Builders of assembly and packing machines need a compact guided pneumatic cylinder. It pushes, lifts or clamps, and carries a small tool or gripper without letting it turn. They buy it from dealers, often to replace a unit on a running machine, so it must fit bolt patterns that already exist. A fitter must be able to renew its seals with ordinary hand tools. It works indoors, in any position, on filtered air without oil. Valves, speed control, position switches and guards belong to the machine.

The maker has sawing, turning, milling, grinding, sheet cutting, welding and plastics moulding, with suppliers of castings, forgings, extrusions, heat treatment, coatings, rubber goods and standard machine parts.

| Need | Target or limit |
|---|---|
| Yearly volume | 3,000 |
| Bore and stroke | 25 mm, 40 mm |
| Air | 0.5 MPa normally; must move 3 kg horizontally from 0.1 MPa; 0.85 MPa at most; 1.5 MPa proof |
| Useful push at 0.5 MPa | 170 N |
| Payload | 3 kg at up to 500 mm/s, stopped at both ends without outside shock absorbers |
| Static side load on the tool face, fully out | 100 N |
| Size, fully out | 150 long, 105 wide, 50 high |
| Free space behind the body | 35 mm |
| Mass | 1.3 kg |
| Machine side | 34 × 44 pattern, M5 from above or M6 from below; two 4 mm pins, 34 apart, below; M5 nut slots, 50 apart, below; four M6 behind, on 82 × 30 |
| Tool side | four M6 on 78 × 26; two 4 mm pins, 34 apart |
| Air connections | Rc 1/8, usable from the top or from one side |
| Position switches | 4 mm round type, for both ends of travel |

## Design

**What the air must do**

A 25 mm piston has 491 mm² of area. That gives 245 N at 0.5 MPa and 417 N at 0.85 MPa. With a 10 mm piston rod, the return side has about 412 mm², so at 0.1 MPa I have only 41 N to pull the slide back. That small force will decide the guides.

The second case is the end of the stroke. If the slide itself weighs 0.5 kg, the energy is ½ × 3.5 kg × (0.5 m/s)² = 0.44 J, and the air keeps pushing while the slide stops. The third case is 100 N sideways on the tool face, fully out.

**Where to put the guides**

A cylinder behind a separate guide block is simple, but long. Two ball bushings take 60 mm, the barrel with its covers 77.5 mm, and the slide reaches 56 mm ahead: 193.5 mm against a limit of 150. Guides above and below the barrel fail on height, since 21 + 25 + 21 mm is already 67 mm without walls. So I put the barrel in the middle and a guide on each side, 32 mm off centre, in one block 93 wide, 42 high and 77.5 long. A plate ties the three rods together.

Plain bushings would be cheap and quiet. But 3 kg at the tool face, fully out, puts about 174 N in total on guides 30 mm apart, because the load overhangs them. At a friction of 0.15 that is 26 N. I estimate seal drag at 14 to 32 N, still to be measured, so the sum reaches 40 to 58 N, and at worst the 41 N is not enough. Ball bushings roll with almost no load friction. I take the stock size 12 × 21 × 30, two on each rod.

Their spacing is a trade. End to end, their centres are 30 mm apart, and the 100 N puts 100 × (47.6 + 56) / 30 / 2 = 173 N on each front bushing. Catalogues list this size at about 600 to 780 N static. Spread to the ends of the bore, the load would drop to 137 N. But fully out, the rod ends 66.5 mm behind the front face and the rear bushing would then reach 74.9 mm. The rod would need 8.4 mm more, and when the slide is in it would stand 37.4 mm out behind the body, where 35 mm is free. End to end, it stands out 29 mm. A spacer fills the last 12.3 mm of each bore.

The guide rods are hardened, ground and chromed shaft, bought as bar and sawn to 115 mm. Under the side load each bends by 50 × 73.6² × 103.6 / (3 × 206,000 × 1,015) = 0.045 mm, before bushing play.

**Three rods, one plate**

Three rods bolted rigidly to a plate will fight their bores unless something can give. Each guide rod therefore sits in a pocket 0.2 mm wider than itself and finds its line from its bushings before it is clamped. The screw head has to follow it, so it is a flat wafer head, 12 mm across in a 13 mm counterbore. A countersunk head would pull the rod back to the hole. The price is a thin head: only 1.3 mm is left under the key socket, so I limit this screw to 5 N m.

The plate is steel, 9 mm thick. A blow of 2.5 kN at the centre, carried by tool screws 78 mm apart, gives 2,500 × 78 / 4 = 48.8 N m. Beside the centre counterbore 27 mm of width remains, so the stress is 48,800 / (27 × 9² / 6) = 134 MPa. Aluminium would save about 0.14 kg and bend three times as much; the mass limit lets me keep steel.

**Stopping 0.44 J in two millimetres**

Air cushions stop a slide gently, but I would allow 10 mm for one at each end, and 20 mm more makes the unit 153.5 mm long. I use a urethane ring at each end, half sunk in its cover and 2 mm proud. I estimate that it gives 0.6 mm at 2.5 kN. The energies agree: ½ × 2,500 × 0.0006 = 0.75 J taken up, against 0.44 + 417 × 0.0006 = 0.69 J brought. This leaves 1.4 mm before metal meets metal.

That blow runs through the whole centre line. The piston screw, M5 at 6 N m, clamps with about 6 / (0.2 × 0.005) = 6 kN. The M6 at the plate, at 8 N m, clamps with 6.7 kN. Both exceed 2.5 kN.

The covers are held by internal retaining rings, so a fitter needs only pliers. Each ring bears on about 44 mm² of its groove's wall, since it is open at its gap, which makes 57 MPa under the blow. The snag is that each cover's O-ring must pass the groove, where it springs out and could be cut. I add a second lead-in behind the groove, at 20 degrees.

**Getting air past the guides**

The top ports stand above one guide, and from each a 3 mm drilling slopes at 45 degrees into the barrel. It passes the guide bore with 2.8 mm of wall. The front side port lies in line with its top port. The rear one cannot: the rear M6 hole occupies that corner to 17 mm deep. I move the side port forward to 53 mm from the front and join it to its top port by a lengthwise drilling, closed behind by a pressed steel ball. The side ports leave about 1 mm of wall to the guide bore, the thinnest place that holds air.

A ring magnet on the piston works the switches, which slide into round grooves above and below the barrel with 2.4 mm of aluminium between.

**Making 3,000 a year**

The body's outline, bores, grooves and nut slots all run lengthwise, so it is a hollow extrusion in 6063-T6: some 240 m a year. Milled from solid, an 817 g block would lose about half its weight. A die casting risks pores in walls that must hold 1.5 MPa. After sawing, the three bores are finished in one set-up, which keeps them parallel. The barrel is honed after all drilling, so that no burr meets the seal, then anodised to serve as the running surface without a liner.

The piston, collar and rear cover are turned from 6061-T6 and anodised, with the surfaces that must run true cut in one chucking. The piston rod is ground and chromed C45 bar, turned at its ends. The plate starts as a laser-cut blank and is milled, ground and nickel plated. The 6,000 bumpers justify a mould.

**Assembly and service**

The ball goes in first, then the rear cover with its ring. The finished piston and rod enter from the front, followed by the collar over the rod. Bushings, guide rods and plate come next. With the slide in, the guide screws are tightened while a thin spanner holds each rod by its flats; the centre screw follows, and the port plugs come last. Everything that slides is greased, since the air brings no oil. To renew the seals, a fitter takes off the plate, opens the retaining rings and draws the piston out forwards.

**Check against the brief**

- Bore and stroke: met, 25 and 40 mm.
- Push at 0.5 MPa: met, 245 − 32 = 213 N at the highest drag that I estimate, against 170 N. The other 43 N must cover the bushing wipers.
- Movement from 0.1 MPa: to be tested. The margin is 9 N at worst, before the bushing wipers' drag. If they take more, the four wipers where the bushings meet must come out before release.
- Proof pressure: met by calculation. The barrel's thinnest wall, 1.8 mm at the mounting holes, sees 1.5 × 12.5 / 1.8 = 10 MPa. The thin wall at the side ports sees 1.5 × 4.9 / 0.9 = 8 MPa. The alloy yields at about 170 MPa, and every unit is leak-tested.
- 3 kg at 500 mm/s: to be tested. This is the bumpers' limit, and the inward blow brings the piston rod's O-ring groove to (6,000 + 2,500) / 25.7 = 331 MPa, close to yield for plain C45. Before release I must specify the bar quenched and tempered, which gives 490 MPa at this size; the parts list doesn't say so yet.
- Side load: met, 173 N on a front bushing that is listed for at least 600 N.
- Tool kept from turning: two guide rods 64 mm apart block it, but the play that remains isn't shown and has to be worked out from the bushings' clearance.
- Size: met, 133.5 × 93 × 42 mm within 150 × 105 × 50 mm.
- Space behind: met, 29 mm of the 35 mm. A bracket there needs holes for both guide rods.
- Mass: met on an estimate of 1.12 kg, limit 1.3 kg.
- Bolt patterns, pins and ports: met. The M6 threads from below share a 5.4 mm hole with the M5 screws, so they have 55% of full height; I make them 12 mm long. The slots take M5 nuts up to 4 mm thick, not the taller ISO 4032 nut.
- Switches: fit met, 4.4 mm grooves for 4 mm switches; switching to be tested.
- Hand tools: met, with hex keys, a torque wrench, ring pliers, a seal pick and two thin spanners, 9 and 11 mm.
- Volume: not shown yet. The processes suit 3,000 a year, but the machine hours per unit have to be added up against the shop's capacity.

Two hazards stay with the machine. The plate closes to 7 mm from the body, which is a finger trap. A gap of 25 mm would spare a finger but make the unit 133.5 + 18 = 151.5 mm long, so the machine's guard must keep hands out. There is no brake, so a vertical load drops when the air is vented. For lifting, the machine needs a pilot-operated check valve at the port whose air carries the load; before the plate or a retaining ring comes off, the load must be propped and then the trapped air let out.

design.py (build123d, millimetres) builds the pieces and their assembly, and ends with product, the parts list, where each made piece names the folder of its shop programs. Its other words: bodies: what moves as one, the first standing still; joins: how the copies of a body hold; joints: a tree, each at 0 in the pose drawn; flexible: thin and springy; stops: copies that meet at the end of a range; order: each copy with the way it comes from, and how far; show: about six seconds of the product at work; stands: false if it is held, hung or bolted down; mounted: what a wall, door or bench holds; carries: the load of its use; yearly: how many are made in a year; spec: the ratings, loads, sizes and flows of such a product; drives: what moves each axis; tools: tool points with their payload.

FILE: design.py
"""Compact guided air cylinder: 25 mm bore, 40 mm stroke, ball bushings."""
from math import cos, pi, radians, tan

from build123d import *


BORE, STROKE = 25, 40
WORKING_MPA, MOST_MPA, PROOF_MPA = 0.5, 0.85, 1.5
PAYLOAD_KG, TOP_SPEED = 3, 500  # with the slide's own mass 0.44 J, the most that a bumper may take
END_BLOW = 2500  # newtons: that energy and the highest pressure squeeze a bumper of 95 Shore A by 0.6 mm in its pocket
EDGE, BREAK = 0.5, 0.3  # lead-in chamfer; broken edge
LEAD_ANGLE = 30  # of the cones that seals pass at mouths, steps and flats
M5, M5_PITCH, M5_CORE, M5_CLEAR = 5, 0.8, 4.2, 5.5
M6, M6_PITCH, M6_CORE, M6_CLEAR = 6, 1, 5, 6.6
M5_MOUTH, M6_MOUTH = 5.6, 6.8

# Body profile: y across and z up from the piston's axis
BODY_L, BODY_W, BODY_H = 77.5, 93, 42
TOP_CORNER_R, FOOT_CHAMFER, DIE_R, STEP_R = 1.5, 2.5, 0.4, 0.2
FLANK_ANGLE = 30
GUIDE_Y, GUIDE_WALL_R = 32, 13.8
DECK_Y, DECK_DEPTH = (-21.5, 17.5), 2.5
CHANNEL_Y, CHANNEL_DEPTH = (26, 35.5), 6
WAIST_DEPTH, WAIST_Z, PORT_BAND_Z = 4, 12.5, 5.5
BELLY_W = 25
RELIEF_Y, RELIEF_DEPTH = (33.5, 36, 38.5), 6.5
T_SLOT_Y, T_NECK_W, T_POCKET_W, T_LIP, T_POCKET_H, T_DEPTH = 25, 5.4, 8.4, 3, 4.5, 12  # for M5: DIN 557 nuts, ISO 4017 heads
SENSOR_Y, SENSOR_Z, SENSOR_D, SENSOR_MOUTH = 5.5, 16.2, 4.4, 3.4  # C-slots for 4 mm round switches
CORNER_Y, CORNER_Z, CORNER_D = 41, 15, 4

# Body holes: x from the front face
MOUNT_X, MOUNT_Y = (17, 61), 17
MOUNT_D, MOUNT_CBORE_D, MOUNT_CBORE_DEPTH = 5.4, 9.5, 5.5  # right through, for ISO 4762 M5
MOUNT_THREAD = 12  # M6 from below, tapped in the same hole to 55% of its full height
DOWEL_D, DOWEL_Y, DOWEL_MOUTH = 4.02, 17, 4.8  # the coat closes them to 4 H7, for ISO 2338 pins
DOWEL_X, DOWEL_DEPTH, DOWEL_PILOT_D, DOWEL_PILOT_DEPTH = sum(MOUNT_X) / 2, 6, 3.8, 7  # in the underside
REAR_THREAD, REAR_DRILLED = 15, 17  # four M6 in the rear face

# Air ways
PORT_D, PORT_PITCH, PORT_CORE, PORT_MOUTH = 9.728, 0.907, 8.4, 10.5  # ISO 7-1 Rc 1/8; its 1:16 taper is drawn parallel
PORT_THREAD = 7.6  # the 6.2 of full thread that Rc 1/8 has (JIS B 0203), and the tap's lead
TOP_PORT_X, TOP_PORT_Y = (11.5, 67.5), -30
SIDE_PORT_X, SIDE_PORT_Z = (TOP_PORT_X[0], 53), 14
TOP_PORT_DEPTH, SIDE_PORT_DEPTH, DRILL_POINT = 9, 8.4, 118  # a side port ends in a cone, which clears the guide bore
AIR_D, AIR_ANGLE, AIR_ENTRY_Y, AIR_SLANT_L = 3, 45, -32, 30  # from each top port down into the barrel
AIR_CROSS_L = (18.5, 21.5)  # from each side port
AIR_LONG_Y, AIR_LONG_Z, AIR_LONG_L = -27, 14, 26.5  # from the rear face, clear of the guide ring's groove
BALL_D, BALL_SEAT_D, BALL_SEAT_DEPTH, BALL_PILOT_DEPTH, BALL_SUNK = 4, 3.95, 4, 4.6, 2.5
PLUG_L, PLUG_SUNK, PLUG_KEY, PLUG_SOCKET = 5, 0.2, 5, 3.5  # the plug's 1:16 taper is drawn parallel

# DIN 472 retaining rings: groove diameter, groove width, thickness, back width, lug height
COVER_GROOVE_D, COVER_GROOVE_W, COVER_RING_T, COVER_RING_B, COVER_RING_A = 27.2, 1.3, 1.2, 2.8, 4.5
GUIDE_GROOVE_D, GUIDE_GROOVE_W, GUIDE_RING_T, GUIDE_RING_B, GUIDE_RING_A = 22, 1.1, 1, 2.4, 4.2
RING_HOLE_D, RING_LUG_ANGLE, RING_TAPER = 2, 22, 0.5
GUIDE_RING_TURN, COVER_RING_TURN = -55, -130  # of the gap, from straight down

# Collar and rear cover: z from the face that bears on the retaining ring
SEAT_D, COVER_D = 26, 25.92
SEAT_PLAY = 0.15  # a cover can go this much deeper, so that its ring always snaps in
SEAT_CONE = (SEAT_D - BORE) / 2 / tan(radians(LEAD_ANGLE))
SEAT_LEAD_D, SEAT_LEAD_ANGLE, SEAT_LEAD_R = 26.8, 20, 0.5  # the O-ring's lead-in behind each ring groove (ISO 3601-2)
SEAT_LEAD_L = (SEAT_LEAD_D - SEAT_D) / 2 / tan(radians(SEAT_LEAD_ANGLE))
COLLAR_X, RIM_D, RIM_H, RIM_BORE, RIM_R = 4.2, 16, 1.5, 12, 0.8
COLLAR_L, FLANGE_L, NOSE_D, ROD_BORE = 9.8, 4.8, 23, 10.03
ROD_SEAL_Z, ROD_SEAL_D, ROD_SEAL_GROOVE_W, ROD_SEAL_L, WIPER_L = 0.5, 14, 3.15, 2.8, 1.8
COVER_ORING_BORE, COVER_ORING_CORD = 23, 1.5
COVER_ORING_Z, COVER_ORING_ROOT, COVER_ORING_W = 1.3, 23.6, 2  # the groove lies wholly past the seat's lead-in
POCKET_D, POCKET_DEPTH, UNDERCUT_D, UNDERCUT_W = 20, 2, 20.8, 1.3  # the bumper's seat
BUMPER_PROUD, BUMPER_BORE, BUMPER_PLAY, NOTCH_W, NOTCH_DEPTH = 2, 12, 0.1, 1.5, 0.5
BEAD_D, BEAD_Z = 20.6, 0.9  # the crest of the bumper's snap bead
BUMPER_H = POCKET_DEPTH + BUMPER_PROUD

# Piston: z from its front face; grooves are (z, width, root diameter)
PISTON_L, PISTON_D, PISTON_TAIL_D, PISTON_SOCKET, PISTON_CSK_D = 11.5, 24.6, 22, 5, 11.6
PISTON_SEAL_BORE, PISTON_SEAL_W = 18, 2.5
WEAR_GROOVE, SEAL_GROOVE, MAGNET_GROOVE = (0.9, 2.15, 21.9), (3.85, 2.65, PISTON_SEAL_BORE), (7.35, 3.15, 16)
WEAR_RING_T, WEAR_RING_GAP, MAGNET_D, MAGNET_GAP, GROOVE_PLAY = 1.5, 1, 24, 0.5, 0.15
SEAL_LIP, SEAL_PRESS = 0.7, 0.2  # a lip's thickness, and how far it stands past its face when free

# Rods and guides
ROD_D, GUIDE_D, GUIDE_L = 10, 12, 115
ROD_BAR_D, GUIDE_BAR_D = 9.98, 11.99  # f8 and g6, as the ground and hard-chromed bars are sold
ROD_THREAD, ROD_DRILLED, TAIL_THREAD, TAIL_DRILLED = 15, 18, 12, 15
ROD_FLATS, ROD_FLATS_L = 9, 5  # for a spanner
GUIDE_FLATS, GUIDE_FLATS_L = 11, 8  # for a spanner; they stop short of the bushings
ROD_LEAD_L = 1  # the cone that opens the rod seal
ROD_ORING_BORE, ROD_ORING_CORD, ROD_ORING_BACK, ROD_ORING_ROOT, ROD_ORING_W = 7.5, 1.5, 3.3, 7.6, 2
BUSH_D, BUSH_L, BUSH_GROOVE_D, BUSH_GROOVE_W, BUSH_GROOVE_SPAN = 21, 30, 20, 1.3, 23  # LM12UU, two on each rod
BUSH_SEAL_D, BUSH_SEAL_T, BUSH_SEAL_SUNK = 18, 1.5, 0.3
GUIDE_BORE = 21.02  # anodising closes it to 21 H7
BUSH_X = 2.6
SPACER_D, SPACER_BORE, SPACER_L = 20.9, 16, BODY_L - 2 * BUSH_X - 2 * BUSH_L

# Tool plate: z out of its tool face
PLATE_W, PLATE_H, PLATE_T, PLATE_GAP = 91, 38, 9, 7  # the closing gap is a finger trap, which the machine must guard
TOOL_HOLES = (78, 26)
CENTRE_CBORE_D, CENTRE_CBORE_DEPTH = 11, 6.3
GUIDE_CBORE_D, GUIDE_CBORE_DEPTH = 13, 4.1  # a flat seat, on which the screw's head follows its rod, depth
GUIDE_POCKET_D, GUIDE_POCKET = 12.2, 1.5  # loose, so that the bushings align each rod before it is clamped
MARK_D, MARK_Y = 1.6, -13  # a shallow spot below the centre screw

# Screws: length, head diameter, head height, key, socket depth
CENTRE_SCREW = (16, 10, 6, 5, 3.3)  # ISO 4762 M6, tightened to 8 N m, length
GUIDE_SCREW = (16, 12, 3.5, 4, 2.2)  # M6 with a wafer head, class 8.8, tightened to 5 N m, length and head height
PISTON_SCREW = (16, 11.2, 3.1, 3, 1.9)  # ISO 10642 M5, class 10.9, tightened to 6 N m

# Places along x, extended
AXIS_Z = BODY_H / 2
TOOL_X = -(STROKE + PLATE_GAP + PLATE_T)
ROD_X = TOOL_X + PLATE_T
PISTON_X = COLLAR_X + COLLAR_L + BUMPER_PROUD
REAR_COVER_X = PISTON_X + PISTON_L + STROKE + BUMPER_PROUD + FLANGE_L
ROD_L = PISTON_X + PISTON_SOCKET - ROD_X
ON_BASE = (Align.CENTER, Align.CENTER, Align.MIN)


def half_section(*corners):
    """A sketch through (diameter, z) corners, to be revolved about Z."""
    with BuildSketch(Plane.XZ) as section:
        with BuildLine():
            Polyline([(d / 2, z) for d, z in corners], close=True)
        make_face()
    return section.sketch


def ring_section(inner, outer, z, width):
    """The half section of a plain ring or groove that begins at z."""
    return half_section((inner, z), (outer, z), (outer, z + width), (inner, z + width))


def seat_section(d, depth, lead):
    """The half section of a flat-bottomed seat that runs along +Z from its chamfered mouth."""
    return half_section((0, 0), (d + 2 * lead, 0), (d, lead), (d, depth), (0, depth))


def cover_seat_section(ring_depth):
    """The half section of a cover's seat, along +Z. The O-ring springs out in the ring's groove, so a second lead-in follows it."""
    groove, lead, step = ring_depth - COVER_GROOVE_W, ring_depth + SEAT_LEAD_L, ring_depth + FLANGE_L + SEAT_PLAY
    with BuildSketch(Plane.XZ) as section:
        with BuildLine():
            Polyline([(d / 2, z) for d, z in (
                (0, 0), (SEAT_D + 2 * EDGE, 0), (SEAT_D, SEAT_CONE), (SEAT_D, groove), (COVER_GROOVE_D, groove), (COVER_GROOVE_D, ring_depth),
                (SEAT_LEAD_D, ring_depth), (SEAT_D, lead), (SEAT_D, step - SEAT_CONE), (BORE, step), (0, step))], close=True)
        make_face()
        fillet(section.vertices().sort_by_distance((SEAT_D / 2, lead, 0))[0], SEAT_LEAD_R)
    return section.sketch


def point_section(d, depth):
    """The half section of a drilled hole that runs along -Z and ends in the drill's point."""
    return half_section((0, 0), (d, 0), (d, -depth), (0, -depth - d / 2 / tan(radians(DRILL_POINT / 2))))


def hex_socket(key, depth, z):
    """The room for a hex key below z, with its mouth countersunk to just past the corners."""
    mouth = key / cos(radians(30)) + BREAK
    with BuildPart(mode=Mode.PRIVATE) as socket:
        with BuildSketch(Plane.XY.offset(z)):
            RegularPolygon(key / 2, 6, major_radius=False)
        extrude(amount=-depth)
        revolve(half_section((0, z), (mouth, z), (mouth / 2, z - mouth / 4), (0, z - mouth / 4)))
    return socket.part


def body_profile(barrel_d, guide_d):
    """The extruded section, with its three bores at the given sizes."""
    side, top, lean = BODY_W / 2, BODY_H / 2, tan(radians(FLANK_ANGLE))

    def on_step(v):
        """The low step from a T-slot's pocket up to the guide's wall."""
        return abs(abs(v.X) - T_SLOT_Y - T_NECK_W / 2) < STEP_R and T_POCKET_H - top < v.Y < 0

    with BuildSketch() as profile:
        Rectangle(BODY_W, BODY_H)
        chamfer(profile.vertices().group_by(Axis.Y)[0], FOOT_CHAMFER)
        # Deck and channel in the top
        for (y0, y1), depth in ((DECK_Y, DECK_DEPTH), (CHANNEL_Y, CHANNEL_DEPTH)):
            Polygon((y0, top - depth), (y1, top - depth), (y1 + depth * lean, top), (y0 - depth * lean, top),
                    align=None, mode=Mode.SUBTRACT)
        # A waist in each side, and a relief inside each foot
        for s, upper in ((1, WAIST_Z), (-1, PORT_BAND_Z)):
            waist = [(side, -WAIST_Z), (side, upper), (side - WAIST_DEPTH, upper - WAIST_DEPTH * lean),
                     (side - WAIST_DEPTH, WAIST_DEPTH * lean - WAIST_Z)]
            relief = [(RELIEF_Y[0], -top), (RELIEF_Y[2], -top), (RELIEF_Y[1], RELIEF_DEPTH - top),
                      (RELIEF_Y[0], RELIEF_DEPTH - top)]
            for corners in (waist, relief):
                Polygon(*[(s * y, z) for y, z in corners[::s]], align=None, mode=Mode.SUBTRACT)
        # Belly and T-slots
        with Locations((0, -top)):
            Rectangle(BELLY_W, 2 * DECK_DEPTH, mode=Mode.SUBTRACT)
            with GridLocations(2 * T_SLOT_Y, 0, 2, 1):
                Rectangle(T_NECK_W, 2 * T_DEPTH, mode=Mode.SUBTRACT)
        # The walls round the guides bulge into waists and T-slots, but leave the nuts' pockets free
        with GridLocations(2 * GUIDE_Y, 0, 2, 1):
            Circle(GUIDE_WALL_R)
        with Locations((0, T_LIP + T_POCKET_H / 2 - top)), GridLocations(2 * T_SLOT_Y, 0, 2, 1):
            Rectangle(T_POCKET_W, T_POCKET_H, mode=Mode.SUBTRACT)
        # Sensor grooves above and below the barrel
        with GridLocations(2 * SENSOR_Y, 2 * SENSOR_Z, 2, 2):
            Circle(SENSOR_D / 2, mode=Mode.SUBTRACT)
        with GridLocations(2 * SENSOR_Y, BODY_H - 2 * DECK_DEPTH, 2, 2):
            Rectangle(SENSOR_MOUTH, SENSOR_D, mode=Mode.SUBTRACT)
        # The die rounds every corner
        fillet([v for v in profile.vertices().group_by(Axis.Y)[-1] if abs(v.X) > side - DIE_R], TOP_CORNER_R)
        straight = profile.edges().filter_by(GeomType.LINE).vertices()
        fillet([v for v in profile.vertices() if v in straight and not on_step(v) and (abs(v.X) < CORNER_Y or v.Y < CORNER_Z)], DIE_R)
        fillet(profile.vertices().filter_by(on_step), STEP_R)
        # Voids; the corner under the ports is solid
        Circle(barrel_d / 2, mode=Mode.SUBTRACT)
        with GridLocations(2 * GUIDE_Y, 0, 2, 1):
            Circle(guide_d / 2, mode=Mode.SUBTRACT)
        with Locations((CORNER_Y, CORNER_Z), (CORNER_Y, -CORNER_Z), (-CORNER_Y, -CORNER_Z)):
            Circle(CORNER_D / 2, mode=Mode.SUBTRACT)
    return profile.sketch


def make_body():
    """Along +X from the front face, about the piston's axis."""
    top = Plane.XY.offset(BODY_H / 2)
    underside = Plane((0, 0, -BODY_H / 2), x_dir=(1, 0, 0), z_dir=(0, 0, -1))
    port_side = Plane.XZ.offset(BODY_W / 2)
    rear = Plane.YZ.offset(BODY_L)
    with BuildPart() as body:
        extrude(Plane.YZ * body_profile(BORE, GUIDE_BORE), BODY_L, dir=(1, 0, 0))
        # From each end: the cover's seat, and lead-ins and ring grooves in all three bores
        for x, way, ring_depth in ((0, 1, COLLAR_X), (BODY_L, -1, BODY_L - REAR_COVER_X)):
            barrel = [cover_seat_section(ring_depth)]
            guide = [seat_section(GUIDE_BORE, BUSH_X, BREAK),
                     ring_section(0, GUIDE_GROOVE_D, BUSH_X - GUIDE_GROOVE_W, GUIDE_GROOVE_W)]
            for y, sections in ((0, barrel), (GUIDE_Y, guide), (-GUIDE_Y, guide)):
                mouth = Plane((x, y, 0), x_dir=(0, 1, 0), z_dir=(way, 0, 0))
                for section in sections:
                    revolve(mouth.location * section, Axis(mouth.origin, mouth.z_dir), mode=Mode.SUBTRACT)
        # Mounting holes: counterbored from the top, tapped from below, with dowel holes between them
        mounts = [(x, s * MOUNT_Y) for x in MOUNT_X for s in (1, -1)]
        with Locations(top), Locations(*mounts):
            Hole(MOUNT_CBORE_D / 2, MOUNT_CBORE_DEPTH)
        with Locations(top.offset(-MOUNT_CBORE_DEPTH)), Locations(*mounts):
            CounterSinkHole(MOUNT_D / 2, MOUNT_D / 2 + EDGE, BODY_H, 90)
        with Locations(underside):
            with Locations(*mounts):
                CounterSinkHole(M6 / 2, M6_MOUTH / 2, MOUNT_THREAD, 90)
            with Locations((DOWEL_X, DOWEL_Y), (DOWEL_X, -DOWEL_Y)):
                Hole(DOWEL_PILOT_D / 2, DOWEL_PILOT_DEPTH)
                CounterSinkHole(DOWEL_D / 2, DOWEL_MOUTH / 2, DOWEL_DEPTH, 90)
        with Locations(rear), GridLocations(2 * CORNER_Y, 2 * CORNER_Z, 2, 2):
            Hole(M6_CORE / 2, REAR_DRILLED)
            CounterSinkHole(M6 / 2, M6_MOUTH / 2, REAR_THREAD, 90)
        # Top ports, each with its slanted drilling into the barrel
        with Locations(top):
            with Locations(*[(x, TOP_PORT_Y) for x in TOP_PORT_X]):
                Hole(PORT_CORE / 2, TOP_PORT_DEPTH)
                CounterSinkHole(PORT_D / 2, PORT_MOUTH / 2, PORT_THREAD, 90)
            with Locations(*[Location((x, AIR_ENTRY_Y, 0), (AIR_ANGLE, 0, 0)) for x in TOP_PORT_X]):
                Hole(AIR_D / 2, AIR_SLANT_L)
        # Side ports; the rear one reaches its top port by a drilling that a ball closes
        for x, cross in zip(SIDE_PORT_X, AIR_CROSS_L):
            mouth = port_side.shift_origin((x, -BODY_W / 2, SIDE_PORT_Z))
            revolve(mouth.location * point_section(PORT_CORE, SIDE_PORT_DEPTH), Axis(mouth.origin, mouth.z_dir), mode=Mode.SUBTRACT)
            with Locations(mouth):
                CounterSinkHole(PORT_D / 2, PORT_MOUTH / 2, PORT_THREAD, 90)
                Hole(AIR_D / 2, cross)
        with Locations(rear), Locations((AIR_LONG_Y, AIR_LONG_Z)):
            Hole(AIR_D / 2, AIR_LONG_L)
            Hole(DOWEL_PILOT_D / 2, BALL_PILOT_DEPTH)
            CounterSinkHole(BALL_SEAT_D / 2, DOWEL_MOUTH / 2, BALL_SEAT_DEPTH, 90)
    return body.part


def make_tool_plate():
    """The tool face lies at z = 0, the rods stand toward -Z."""
    back = Plane((0, 0, -PLATE_T), x_dir=(1, 0, 0), z_dir=(0, 0, -1))
    with BuildPart() as plate:
        with BuildSketch() as outline:
            Rectangle(PLATE_W, PLATE_H)
            chamfer(outline.vertices(), EDGE)
        extrude(amount=-PLATE_T)
        chamfer(plate.edges().filter_by(Plane.XY), EDGE)
        # Seats of the three rod screws
        CounterSinkHole(CENTRE_CBORE_D / 2, CENTRE_CBORE_D / 2 + EDGE, CENTRE_CBORE_DEPTH, 90)
        Hole(M6_CLEAR / 2)
        with GridLocations(2 * GUIDE_Y, 0, 2, 1):
            Hole(M6_CLEAR / 2)
        for x in (GUIDE_Y, -GUIDE_Y):
            guide = Axis((x, 0, 0), (0, 0, 1))
            revolve(Pos(x, 0, 0) * Rot(180, 0, 0) * seat_section(GUIDE_CBORE_D, GUIDE_CBORE_DEPTH, EDGE), guide, mode=Mode.SUBTRACT)
            revolve(Pos(x, 0, -PLATE_T) * seat_section(GUIDE_POCKET_D, GUIDE_POCKET, BREAK), guide, mode=Mode.SUBTRACT)
        # Threads and dowel holes for the tool
        with Locations(Plane.XY, back), GridLocations(*TOOL_HOLES, 2, 2):
            CounterSinkHole(M6 / 2, M6_MOUTH / 2, PLATE_T, 90)
        with GridLocations(2 * DOWEL_Y, 0, 2, 1):
            CounterSinkHole(DOWEL_D / 2, DOWEL_MOUTH / 2, PLATE_T, 90)
        with Locations((0, MARK_Y, -MARK_D / 2)):
            Cone(0, MARK_D / 2, MARK_D / 2, align=ON_BASE, mode=Mode.SUBTRACT)
    return plate.part


def make_guide_rod():
    """Along +Z from the end that sits in the plate. Its flats hold it while its screw is turned."""
    with BuildPart() as rod:
        Cylinder(GUIDE_BAR_D / 2, GUIDE_L, align=ON_BASE)
        chamfer(rod.edges().filter_by(GeomType.CIRCLE), EDGE)
        with Locations(Plane.YX):
            Hole(M6_CORE / 2, ROD_DRILLED)
            CounterSinkHole(M6 / 2, M6_MOUTH / 2, ROD_THREAD, 90)
        with GridLocations(GUIDE_FLATS + GUIDE_D, 0, 2, 1):
            Box(GUIDE_D, GUIDE_D, GUIDE_FLATS_L, align=ON_BASE, mode=Mode.SUBTRACT)
    return rod.part


def make_piston_rod():
    """Along +Z from the end that bears on the plate. The rod seal passes over this end, so the flats run out in ramps."""
    with BuildPart() as rod:
        revolve(half_section((0, 0), (ROD_BAR_D - 2 * BREAK, 0), (ROD_BAR_D, ROD_LEAD_L), (ROD_BAR_D, ROD_L), (0, ROD_L)))
        chamfer(rod.edges().filter_by(GeomType.CIRCLE).sort_by(Axis.Z)[-1], EDGE)
        revolve(ring_section(ROD_ORING_ROOT, ROD_D, ROD_L - ROD_ORING_BACK, ROD_ORING_W), mode=Mode.SUBTRACT)
        with Locations(Plane.YX):
            Hole(M6_CORE / 2, ROD_DRILLED)
            CounterSinkHole(M6 / 2, M6_CLEAR / 2, ROD_THREAD, 90)
        with Locations((0, 0, ROD_L)):
            Hole(M5_CORE / 2, TAIL_DRILLED)
            CounterSinkHole(M5 / 2, M5_MOUTH / 2, TAIL_THREAD, 90)
        ramp = (ROD_D - ROD_FLATS) / 2 / tan(radians(LEAD_ANGLE))
        flat = half_section((ROD_FLATS, 0), (ROD_D, 0), (ROD_D, ROD_FLATS_L + ramp), (ROD_FLATS, ROD_FLATS_L))
        for turn in (0, 180):
            extrude(Rot(0, 0, turn) * flat, ROD_D, both=True, mode=Mode.SUBTRACT)
    return rod.part


def make_piston():
    """Along +Z from its front face. The tail is slimmer, so that air from the rear port passes it."""
    tail = MAGNET_GROOVE[0]
    with BuildPart() as piston:
        revolve(half_section((0, 0), (PISTON_D, 0), (PISTON_D, tail), (PISTON_TAIL_D, tail), (PISTON_TAIL_D, PISTON_L), (0, PISTON_L)))
        rims = piston.edges().filter_by(GeomType.CIRCLE).sort_by(Axis.Z)
        chamfer([rims[0], rims[-1]], BREAK)
        for z, width, root in (WEAR_GROOVE, SEAL_GROOVE, MAGNET_GROOVE):
            revolve(ring_section(root, BORE, z, width), mode=Mode.SUBTRACT)
        with Locations(Plane.YX):
            CounterSinkHole(ROD_BORE / 2, ROD_BORE / 2 + EDGE, PISTON_SOCKET, 2 * LEAD_ANGLE)
        with Locations((0, 0, PISTON_L)):
            CounterSinkHole(M5_CLEAR / 2, PISTON_CSK_D / 2, PISTON_L, 90)
    return piston.part


def flange_section():
    """The flange of either cover. Its cone leads it in and limits its depth; the air presses it out against its ring."""
    cone = (COVER_D - BORE) / 2 / tan(radians(LEAD_ANGLE))
    return half_section((0, 0), (COVER_D - 2 * BREAK, 0), (COVER_D, BREAK), (COVER_D, FLANGE_L - cone), (BORE, FLANGE_L), (0, FLANGE_L))


def pocket_section(face_z):
    """The undercut pocket that a bumper snaps into."""
    floor = face_z - POCKET_DEPTH
    return half_section((0, floor), (UNDERCUT_D, floor), (UNDERCUT_D, floor + UNDERCUT_W), (POCKET_D, floor + UNDERCUT_W),
                        (POCKET_D, face_z - BREAK), (POCKET_D + 2 * BREAK, face_z), (0, face_z))


def make_collar():
    """Along +Z into the barrel. Air from the front port passes round its nose."""
    with BuildPart() as collar:
        revolve(flange_section())
        revolve(ring_section(0, RIM_D, -RIM_H, RIM_H))
        Cylinder(NOSE_D / 2, COLLAR_L, align=ON_BASE)
        fillet(collar.edges().filter_by(GeomType.CIRCLE).sort_by(Axis.Z)[0], RIM_R)
        chamfer(collar.edges().filter_by(GeomType.CIRCLE).sort_by(Axis.Z)[-1], EDGE)
        revolve(ring_section(COVER_ORING_ROOT, SEAT_D, COVER_ORING_Z, COVER_ORING_W), mode=Mode.SUBTRACT)
        Hole(ROD_BORE / 2)
        revolve(ring_section(0, RIM_BORE, -RIM_H, RIM_H + ROD_SEAL_Z), mode=Mode.SUBTRACT)
        revolve(ring_section(0, ROD_SEAL_D, ROD_SEAL_Z, ROD_SEAL_GROOVE_W), mode=Mode.SUBTRACT)
        revolve(pocket_section(COLLAR_L), mode=Mode.SUBTRACT)
        with Locations((0, 0, COLLAR_L - POCKET_DEPTH)):
            CounterSinkHole(ROD_BORE / 2, ROD_BORE / 2 + BREAK, POCKET_DEPTH, 90)
    return collar.part


def make_rear_cover():
    """Along +Z into the barrel."""
    with BuildPart() as cover:
        revolve(flange_section())
        revolve(ring_section(COVER_ORING_ROOT, SEAT_D, COVER_ORING_Z, COVER_ORING_W), mode=Mode.SUBTRACT)
        revolve(pocket_section(FLANGE_L), mode=Mode.SUBTRACT)
    return cover.part


def make_bumper():
    """Both ends are alike: either snaps into its pocket by a bead with a lead-in. The notches let air under a piston that rests on it."""
    waist = POCKET_D - BUMPER_PLAY
    end = [(BUMPER_BORE, 0), (waist, 0), (BEAD_D, BEAD_Z), (waist, BEAD_Z + (BEAD_D - waist) / 2)]
    with BuildPart() as bumper:
        revolve(half_section(*end, *[(d, BUMPER_H - z) for d, z in reversed(end)]))
        with Locations((0, 0, 0), (0, 0, BUMPER_H - NOTCH_DEPTH)), PolarLocations(POCKET_D / 2, 4):
            Box(POCKET_D / 2, NOTCH_W, NOTCH_DEPTH, align=ON_BASE, mode=Mode.SUBTRACT)
    return bumper.part


def make_spacer():
    with BuildPart() as spacer:
        Cylinder(SPACER_D / 2, SPACER_L, align=ON_BASE)
        chamfer(spacer.edges().filter_by(GeomType.CIRCLE), BREAK)
        Hole(SPACER_BORE / 2)
    return spacer.part


# Bought parts

def make_ball_bushing():
    # Shell, cage and balls are one solid, with a recess for the seal at each end
    recess = BUSH_SEAL_SUNK + BUSH_SEAL_T
    with BuildPart() as bushing:
        Cylinder(BUSH_D / 2, BUSH_L, align=ON_BASE)
        chamfer(bushing.edges().filter_by(GeomType.CIRCLE), BREAK)
        for z in ((BUSH_L - BUSH_GROOVE_SPAN) / 2, (BUSH_L + BUSH_GROOVE_SPAN) / 2 - BUSH_GROOVE_W):
            revolve(ring_section(BUSH_GROOVE_D, GUIDE_BORE, z, BUSH_GROOVE_W), mode=Mode.SUBTRACT)
        with Locations(Plane.YX, Plane.XY.offset(BUSH_L)):
            CounterBoreHole(GUIDE_D / 2, BUSH_SEAL_D / 2, recess, BUSH_L)
    return bushing.part


def make_bushing_seal():
    with BuildPart() as seal:
        revolve(ring_section(GUIDE_BAR_D, BUSH_SEAL_D, 0, BUSH_SEAL_T))
        chamfer(seal.edges().filter_by(GeomType.CIRCLE).group_by(SortBy.RADIUS)[0], EDGE)
    return seal.part


def make_retaining_ring(groove_d, thickness, back, lug):
    """DIN 472, as it sits in its groove, with the gap toward +X."""
    r = groove_d / 2
    with BuildPart() as ring:
        with BuildSketch():
            Circle(r)
            with Locations((RING_TAPER, 0)):
                Circle(r - back + RING_TAPER, mode=Mode.SUBTRACT)
            gap = groove_d * tan(radians(RING_LUG_ANGLE))
            Polygon((0, 0), (groove_d, -gap), (groove_d, gap), align=None, mode=Mode.SUBTRACT)
            with PolarLocations(r - (lug + BREAK) / 2, 2, -RING_LUG_ANGLE, 4 * RING_LUG_ANGLE):
                Circle((lug - BREAK) / 2)
                Circle(RING_HOLE_D / 2, mode=Mode.SUBTRACT)
        extrude(amount=thickness)
    return ring.part


def make_o_ring(bore, cord):
    with BuildPart() as ring:
        Torus((bore + cord) / 2, cord / 2)
    return ring.part


def make_rod_seal():
    """A U-cup that opens toward +Z, with a wiper lip ahead of its heel; its lips are drawn free."""
    inner, outer, middle = ROD_D - 2 * SEAL_PRESS, ROD_SEAL_D + 2 * SEAL_PRESS, (ROD_D + ROD_SEAL_D) / 2
    heel, lip = ROD_D + 2 * SEAL_PRESS, 2 * SEAL_LIP
    with BuildPart() as seal:
        revolve(half_section((heel, 0), (ROD_SEAL_D, 0), (outer, ROD_SEAL_L), (outer - lip, ROD_SEAL_L),
                             (middle, ROD_SEAL_L / 3), (inner + lip, ROD_SEAL_L), (inner, ROD_SEAL_L)))
        revolve(half_section((heel, 0), (inner, -WIPER_L), (inner + lip, -WIPER_L), (RIM_BORE, -WIPER_L / 2), (RIM_BORE, 0)))
    return seal.part


def make_piston_seal():
    """A two-way seal of flat oval section, named by its housing; it is drawn free, with the oversize that preloads it."""
    outer = BORE + 2 * SEAL_PRESS
    with BuildPart() as seal:
        with BuildSketch(Plane.XZ), Locations(((outer + PISTON_SEAL_BORE) / 4, 0)):
            SlotOverall((outer - PISTON_SEAL_BORE) / 2, PISTON_SEAL_W)
        revolve()
    return seal.part


def make_wear_ring():
    _, width, root = WEAR_GROOVE
    with BuildPart() as ring:
        Cylinder(root / 2 + WEAR_RING_T, width - GROOVE_PLAY)
        Hole(root / 2)
        with Locations((root / 2, 0)):
            Box(root / 2, WEAR_RING_GAP, 2 * width, rotation=(45, 0, 0), mode=Mode.SUBTRACT)
    return ring.part


def make_magnet_ring():
    """Split, so that it opens over the piston's tail. Magnetised along its axis, it gives 6 to 7.5 mT in the sensor grooves."""
    _, width, root = MAGNET_GROOVE
    with BuildPart() as ring:
        Cylinder(MAGNET_D / 2, width - GROOVE_PLAY)
        Hole(root / 2)
        with Locations((root / 2, 0)):
            Box(root / 2, MAGNET_GAP, width, mode=Mode.SUBTRACT)
    return ring.part


def make_cap_screw(d, length, head_d, head_h, key, socket):
    with BuildPart() as screw:
        revolve(half_section((0, -length), (d, -length), (d, 0), (head_d, 0), (head_d, head_h), (0, head_h)))
        chamfer(screw.edges().filter_by(GeomType.CIRCLE).sort_by(Axis.Z)[0], EDGE)
        chamfer(screw.edges().filter_by(GeomType.CIRCLE).sort_by(Axis.Z)[-1], head_h / 10)
        add(hex_socket(key, socket, head_h), mode=Mode.SUBTRACT)
    return screw.part


def make_countersunk_screw(d, length, head_d, head_h, key, socket):
    with BuildPart() as screw:
        revolve(half_section((0, -length), (d, -length), (d, -head_h), (d + 2 * head_h, 0), (0, 0)))
        Cylinder(head_d / 2, 2 * length, mode=Mode.INTERSECT)
        chamfer(screw.edges().filter_by(GeomType.CIRCLE).sort_by(Axis.Z)[0], EDGE)
        add(hex_socket(key, socket, 0), mode=Mode.SUBTRACT)
    return screw.part


def make_port_plug():
    with BuildPart() as plug:
        revolve(ring_section(0, PORT_D, -PLUG_L, PLUG_L))
        chamfer(plug.edges().filter_by(GeomType.CIRCLE), EDGE)
        add(hex_socket(PLUG_KEY, PLUG_SOCKET, 0), mode=Mode.SUBTRACT)
    return plug.part


def make_sealing_ball():
    with BuildPart() as ball:
        Sphere(BALL_D / 2)
    return ball.part


def rearward(x, y=0, turn=0):
    """A place at the rods' height, with the piece's +Z toward the rear."""
    return Pos(x, y, AXIS_Z) * Rot(0, 90, 0) * Rot(0, 0, turn)


def forward(x, y=0):
    """A place at the rods' height, with the piece's +Z toward the tool and its +Y up."""
    return Plane((x, y, AXIS_Z), x_dir=(0, -1, 0), z_dir=(-1, 0, 0)).location


def in_groove(groove, turn=0):
    """The middle of a piston groove."""
    return rearward(PISTON_X + groove[0] + groove[1] / 2, turn=turn)


GUIDES = (-GUIDE_Y, GUIDE_Y)
BUSHINGS = [(BUSH_X + k * BUSH_L, y) for k in range(2) for y in GUIDES]
BUSH_SEAL_Z = (BUSH_SEAL_SUNK, BUSH_L - BUSH_SEAL_SUNK - BUSH_SEAL_T)
GUIDE_RING_X = (BUSH_X - GUIDE_RING_T, BODY_L - BUSH_X)
PISTON_SCREW_X = PISTON_X + PISTON_L - (PISTON_CSK_D - M5) / 2 + PISTON_SCREW[2]
COVER_ORING_MID = COVER_ORING_Z + COVER_ORING_W / 2

if __name__ == "__main__":
    guide_rod, spacer, bumper, plug = make_guide_rod(), make_spacer(), make_bumper(), make_port_plug()
    bushing, bushing_seal = make_ball_bushing(), make_bushing_seal()
    guide_ring = make_retaining_ring(GUIDE_GROOVE_D, GUIDE_RING_T, GUIDE_RING_B, GUIDE_RING_A)
    cover_ring = make_retaining_ring(COVER_GROOVE_D, COVER_RING_T, COVER_RING_B, COVER_RING_A)
    cover_o_ring = make_o_ring(COVER_ORING_BORE, COVER_ORING_CORD)
    guide_screw = make_cap_screw(M6, *GUIDE_SCREW)
    assembly = Compound(children=[
        Pos(0, 0, AXIS_Z) * make_body(),  # Body-1
        rearward(COLLAR_X) * make_collar(),  # Collar-1
        rearward(COLLAR_X + ROD_SEAL_Z) * make_rod_seal(),  # Rod seal-1
        rearward(COLLAR_X + COVER_ORING_MID) * cover_o_ring,  # Cover O-ring-1
        rearward(COLLAR_X + COLLAR_L - POCKET_DEPTH) * bumper,  # Bumper-1
        rearward(COLLAR_X - COVER_RING_T, turn=COVER_RING_TURN) * cover_ring,  # Cover circlip-1
        forward(REAR_COVER_X) * make_rear_cover(),  # Rear cover-1
        forward(REAR_COVER_X - COVER_ORING_MID) * cover_o_ring,  # Cover O-ring-2
        forward(REAR_COVER_X - FLANGE_L + POCKET_DEPTH) * bumper,  # Bumper-2
        rearward(REAR_COVER_X, turn=COVER_RING_TURN) * cover_ring,  # Cover circlip-2
        *[rearward(x, y) * bushing for x, y in BUSHINGS],  # Ball bushing
        *[rearward(x + z, y) * bushing_seal for x, y in BUSHINGS for z in BUSH_SEAL_Z],  # Bushing wiper
        *[rearward(BUSH_X + 2 * BUSH_L, y) * spacer for y in GUIDES],  # Spacer
        *[rearward(x, y, GUIDE_RING_TURN) * guide_ring for x in GUIDE_RING_X for y in GUIDES],  # Guide circlip
        *[Pos(x, PLUG_SUNK - BODY_W / 2, AXIS_Z + SIDE_PORT_Z) * Rot(90, 0, 0) * plug for x in SIDE_PORT_X],  # Port plug
        Pos(BODY_L - BALL_SUNK, AIR_LONG_Y, AXIS_Z + AIR_LONG_Z) * make_sealing_ball(),  # Sealing ball-1
        forward(TOOL_X) * make_tool_plate(),  # Tool plate-1
        *[rearward(ROD_X - GUIDE_POCKET, y) * guide_rod for y in GUIDES],  # Guide rod
        *[forward(TOOL_X + GUIDE_CBORE_DEPTH, y) * guide_screw for y in GUIDES],  # Guide screw
        forward(TOOL_X + CENTRE_CBORE_DEPTH) * make_cap_screw(M6, *CENTRE_SCREW),  # Centre screw-1
        rearward(ROD_X, turn=90) * make_piston_rod(),  # Piston rod-1
        rearward(ROD_X + ROD_L - ROD_ORING_BACK + ROD_ORING_W / 2) * make_o_ring(ROD_ORING_BORE, ROD_ORING_CORD),  # Rod O-ring-1
        rearward(PISTON_X) * make_piston(),  # Piston-1
        rearward(PISTON_SCREW_X) * make_countersunk_screw(M5, *PISTON_SCREW),  # Piston screw-1
        in_groove(WEAR_GROOVE, turn=180) * make_wear_ring(),  # Wear ring-1
        in_groove(SEAL_GROOVE) * make_piston_seal(),  # Piston seal-1
        in_groove(MAGNET_GROOVE) * make_magnet_ring(),  # Magnet ring-1
    ])

FRONT, REAR, SIDE = [-1, 0, 0], [1, 0, 0], [0, -1, 0]
PISTON_AREA = pi * BORE ** 2 / 4


def put(way, travel, *copies):
    return {"put": list(copies), "from": way, "travel": travel}


def male_thread(d, pitch, start, end):
    return [{"male": True, "d": d, "pitch": pitch, "from": [0, 0, -start], "to": [0, 0, -end]}]


product = {
    "name": "Guided pneumatic cylinder, 25 mm bore, 40 mm stroke",
    "yearly": 3000,
    "pieces": {
        "Body": {"folder": "body", "material": "aluminium 6063-T6", "finish": "anodised aluminium"},
        "Tool plate": {"folder": "tool_plate", "material": "mild steel S235", "finish": "nickel"},
        "Guide rod": {"folder": "guide_rod", "material": "hardened shaft steel", "finish": "chrome"},
        "Piston rod": {"folder": "piston_rod", "material": "steel C45", "finish": "chrome"},
        "Piston": {"folder": "piston", "material": "aluminium 6061-T6", "finish": "anodised aluminium"},
        "Collar": {"folder": "collar", "material": "aluminium 6061-T6", "finish": "anodised aluminium"},
        "Rear cover": {"folder": "rear_cover", "material": "aluminium 6061-T6", "finish": "anodised aluminium"},
        "Spacer": {"folder": "spacer", "material": "aluminium 6061-T6", "finish": "aluminium"},
        "Bumper": {"folder": "bumper", "material": "TPU", "finish": "#d8b860 plastic"},
        "Ball bushing": {"bought": "linear ball bearing LM12UU 12x21x30", "material": "bearing steel 100Cr6", "finish": "steel", "grams": 40},
        "Bushing wiper": {"bought": "linear ball bearing LM12UU 12x21x30", "material": "rubber NBR", "finish": "black rubber", "grams": 0.25},
        "Guide circlip": {"bought": "internal circlip DIN 472 21x1", "material": "spring steel", "finish": "blackened steel", "flexible": True},
        "Cover circlip": {"bought": "internal circlip DIN 472 26x1.2", "material": "spring steel", "finish": "blackened steel", "flexible": True},
        "Rod seal": {"bought": "pneumatic rod lip seal with wiper 10x14x2.8, NBR", "material": "rubber NBR", "finish": "black rubber"},
        "Piston seal": {"bought": "double-acting pneumatic piston seal 25x18x2.5, NBR", "material": "rubber NBR", "finish": "black rubber"},
        "Cover O-ring": {"bought": "ORING 23x1.5", "material": "rubber NBR"},
        "Rod O-ring": {"bought": "ORING 7.5x1.5", "material": "rubber NBR"},
        "Wear ring": {"bought": "split piston wear ring for a 25 bore, 2 x 1.5", "material": "acetal (POM)", "finish": "white plastic", "flexible": True},
        "Magnet ring": {"bought": "split rubber-bonded ferrite magnet ring 24x16x3", "material": "rubber NBR", "finish": "#4a3428 rubber", "grams": 2.7},
        "Guide screw": {"bought": "wafer-head hex socket screw M6x16, head 12 x 3.5, class 8.8", "material": "bolt steel 23MnB4", "finish": "nickel",
                        "threads": male_thread(M6, M6_PITCH, 0, GUIDE_SCREW[0])},
        "Centre screw": {"bought": "ISO4762 M6x16", "finish": "nickel"},
        "Piston screw": {"bought": "ISO10642 M5x16"},
        "Port plug": {"bought": "short hex socket taper pipe plug R1/8 x 5, sealant coated", "material": "mild steel S235", "finish": "nickel",
                      "threads": male_thread(PORT_D, PORT_PITCH, 0, PLUG_L)},
        "Sealing ball": {"bought": "BALL 4"},
    },
    "bodies": {
        "body": ["Body-1"],
        "slide": ["Tool plate-1", "Guide rod-1", "Guide rod-2", "Guide screw-1", "Guide screw-2", "Centre screw-1", "Piston rod-1",
                  "Rod O-ring-1", "Piston-1", "Piston screw-1", "Wear ring-1", "Piston seal-1", "Magnet ring-1"],
    },
    "joins": [
        ["Sealing ball-1", "Body-1", "press"],  # it goes in wet with anaerobic sealant
        ["Bumper-1", "Collar-1", "snap"], ["Bumper-2", "Rear cover-1", "snap"],
        # A DIN 472 ring for a 26 bore is 27.9 across when free: it snaps 0.6 behind its groove's wall and grips the floor by its own spring
        ["Cover circlip-1", "Body-1", "snap"], ["Cover circlip-2", "Body-1", "snap"],
        ["Piston screw-1", "Piston rod-1", "glue"], ["Centre screw-1", "Piston rod-1", "glue"],
        ["Guide screw-1", "Guide rod-1", "glue"], ["Guide screw-2", "Guide rod-2", "glue"],
    ],
    "joints": [{"name": "stroke", "type": "slide", "on": "body", "moves": "slide", "at": [0, 0, AXIS_Z], "axis": FRONT, "range": [-STROKE, 0]}],
    "stops": [{"joint": "stroke", "at": 0, "between": ["Piston-1", "Bumper-1"]},
              {"joint": "stroke", "at": -STROKE, "between": ["Piston-1", "Bumper-2"]}],
    # Supply: filtered air from the machine's 5/2 valve; the rear port extends, the front port retracts. The unit has no electrics.
    "drives": [{"joint": "stroke", "by": ["Body-1", "Piston-1"], "rated": round(PISTON_AREA * WORKING_MPA),
                "peak": round(PISTON_AREA * MOST_MPA), "speed": TOP_SPEED, "brake": False}],
    "tools": [{"on": "Tool plate-1", "at": [TOOL_X, 0, AXIS_Z], "payload_kg": PAYLOAD_KG}],
    # Barrel, rods, bushings, bumpers and all seals go together with NLGI 2 lithium grease, so the air needs no oil
    "order": [
        {"put": ["Body-1"]},
        put(REAR, 10, "Sealing ball-1"),
        {"group": "rear cover", "steps": [{"put": ["Rear cover-1"]}, put(FRONT, 10, "Cover O-ring-2"), put(FRONT, 10, "Bumper-2")]},
        put(REAR, 15, "@rear cover"),
        put(REAR, 10, "Cover circlip-2"),
        {"group": "piston", "steps": [
            {"put": ["Piston rod-1"]}, put(REAR, 10, "Rod O-ring-1"), put(REAR, 15, "Piston-1"), put(REAR, 25, "Piston screw-1"),
            put(REAR, 15, "Wear ring-1"), put(REAR, 15, "Piston seal-1"), put(REAR, 15, "Magnet ring-1")]},
        put(FRONT, 40, "@piston"),
        {"group": "collar", "steps": [
            {"put": ["Collar-1"]}, put(FRONT, 10, "Rod seal-1"), put(REAR, 20, "Cover O-ring-1"), put(REAR, 10, "Bumper-1")]},
        put(FRONT, 75, "@collar"),
        put(FRONT, 60, "Cover circlip-1"),
        put(REAR, 10, "Guide circlip-3", "Guide circlip-4"),
        put(FRONT, 85, "Spacer-1", "Spacer-2"),
        *[put(FRONT, 70, f"Ball bushing-{n}", f"Bushing wiper-{2 * n - 1}", f"Bushing wiper-{2 * n}") for n in (3, 4, 1, 2)],
        put(FRONT, 10, "Guide circlip-1", "Guide circlip-2"),
        put(FRONT, 75, "Guide rod-1", "Guide rod-2"),
        put(FRONT, 15, "Tool plate-1"),
        # A spanner behind the plate holds each rod by its flats. The three screws get their torque with the slide retracted
        put(FRONT, 30, "Guide screw-1", "Guide screw-2"),
        put(FRONT, 30, "Centre screw-1"),
        put(SIDE, 15, "Port plug-1", "Port plug-2"),
    ],
    "show": [{"move": {"stroke": -STROKE}, "seconds": 1.8}, {"move": {"stroke": 0}, "seconds": 1.8},
             {"move": {"stroke": -STROKE}, "seconds": 1.2}, {"move": {"stroke": 0}, "seconds": 1.2}],
    "carries": [{"on": ["Tool plate-1"], "newtons": 100}],
    "stands": False,
    "mounted": ["Body-1"],
    "spec": {
        "size": [BODY_L - TOOL_X, BODY_W, BODY_H],
        "grams": 1120,
        "mates": [["Body-1", "Rc1/8"], ["Body-1", "M6"], ["Tool plate-1", "M6"]],
        "work": [{"drive": "stroke", "by": "fluid", "out": "stroke", "travel": STROKE, "newtons": 170, "rated": round(PISTON_AREA * WORKING_MPA)}],
        "loads": [{"in": "Body-1", "bar": 10 * PROOF_MPA}, {"joint": "stroke", "newtons": round(PISTON_AREA * MOST_MPA)},
                  {"on": "Tool plate-1", "newtons": END_BLOW, "way": FRONT, "at": [TOOL_X, 0, AXIS_Z]}],
        "flows": [{"of": "air", "bar": 10 * MOST_MPA, "in": [port, TOP_PORT_Y, BODY_H - 2], "out": chamber}
                  for port, chamber in zip(TOP_PORT_X, ([PISTON_X - 3, 0, AXIS_Z + (BORE + NOSE_D) / 4], [PISTON_X + PISTON_L + STROKE / 2, 0, AXIS_Z]))],
    },
}
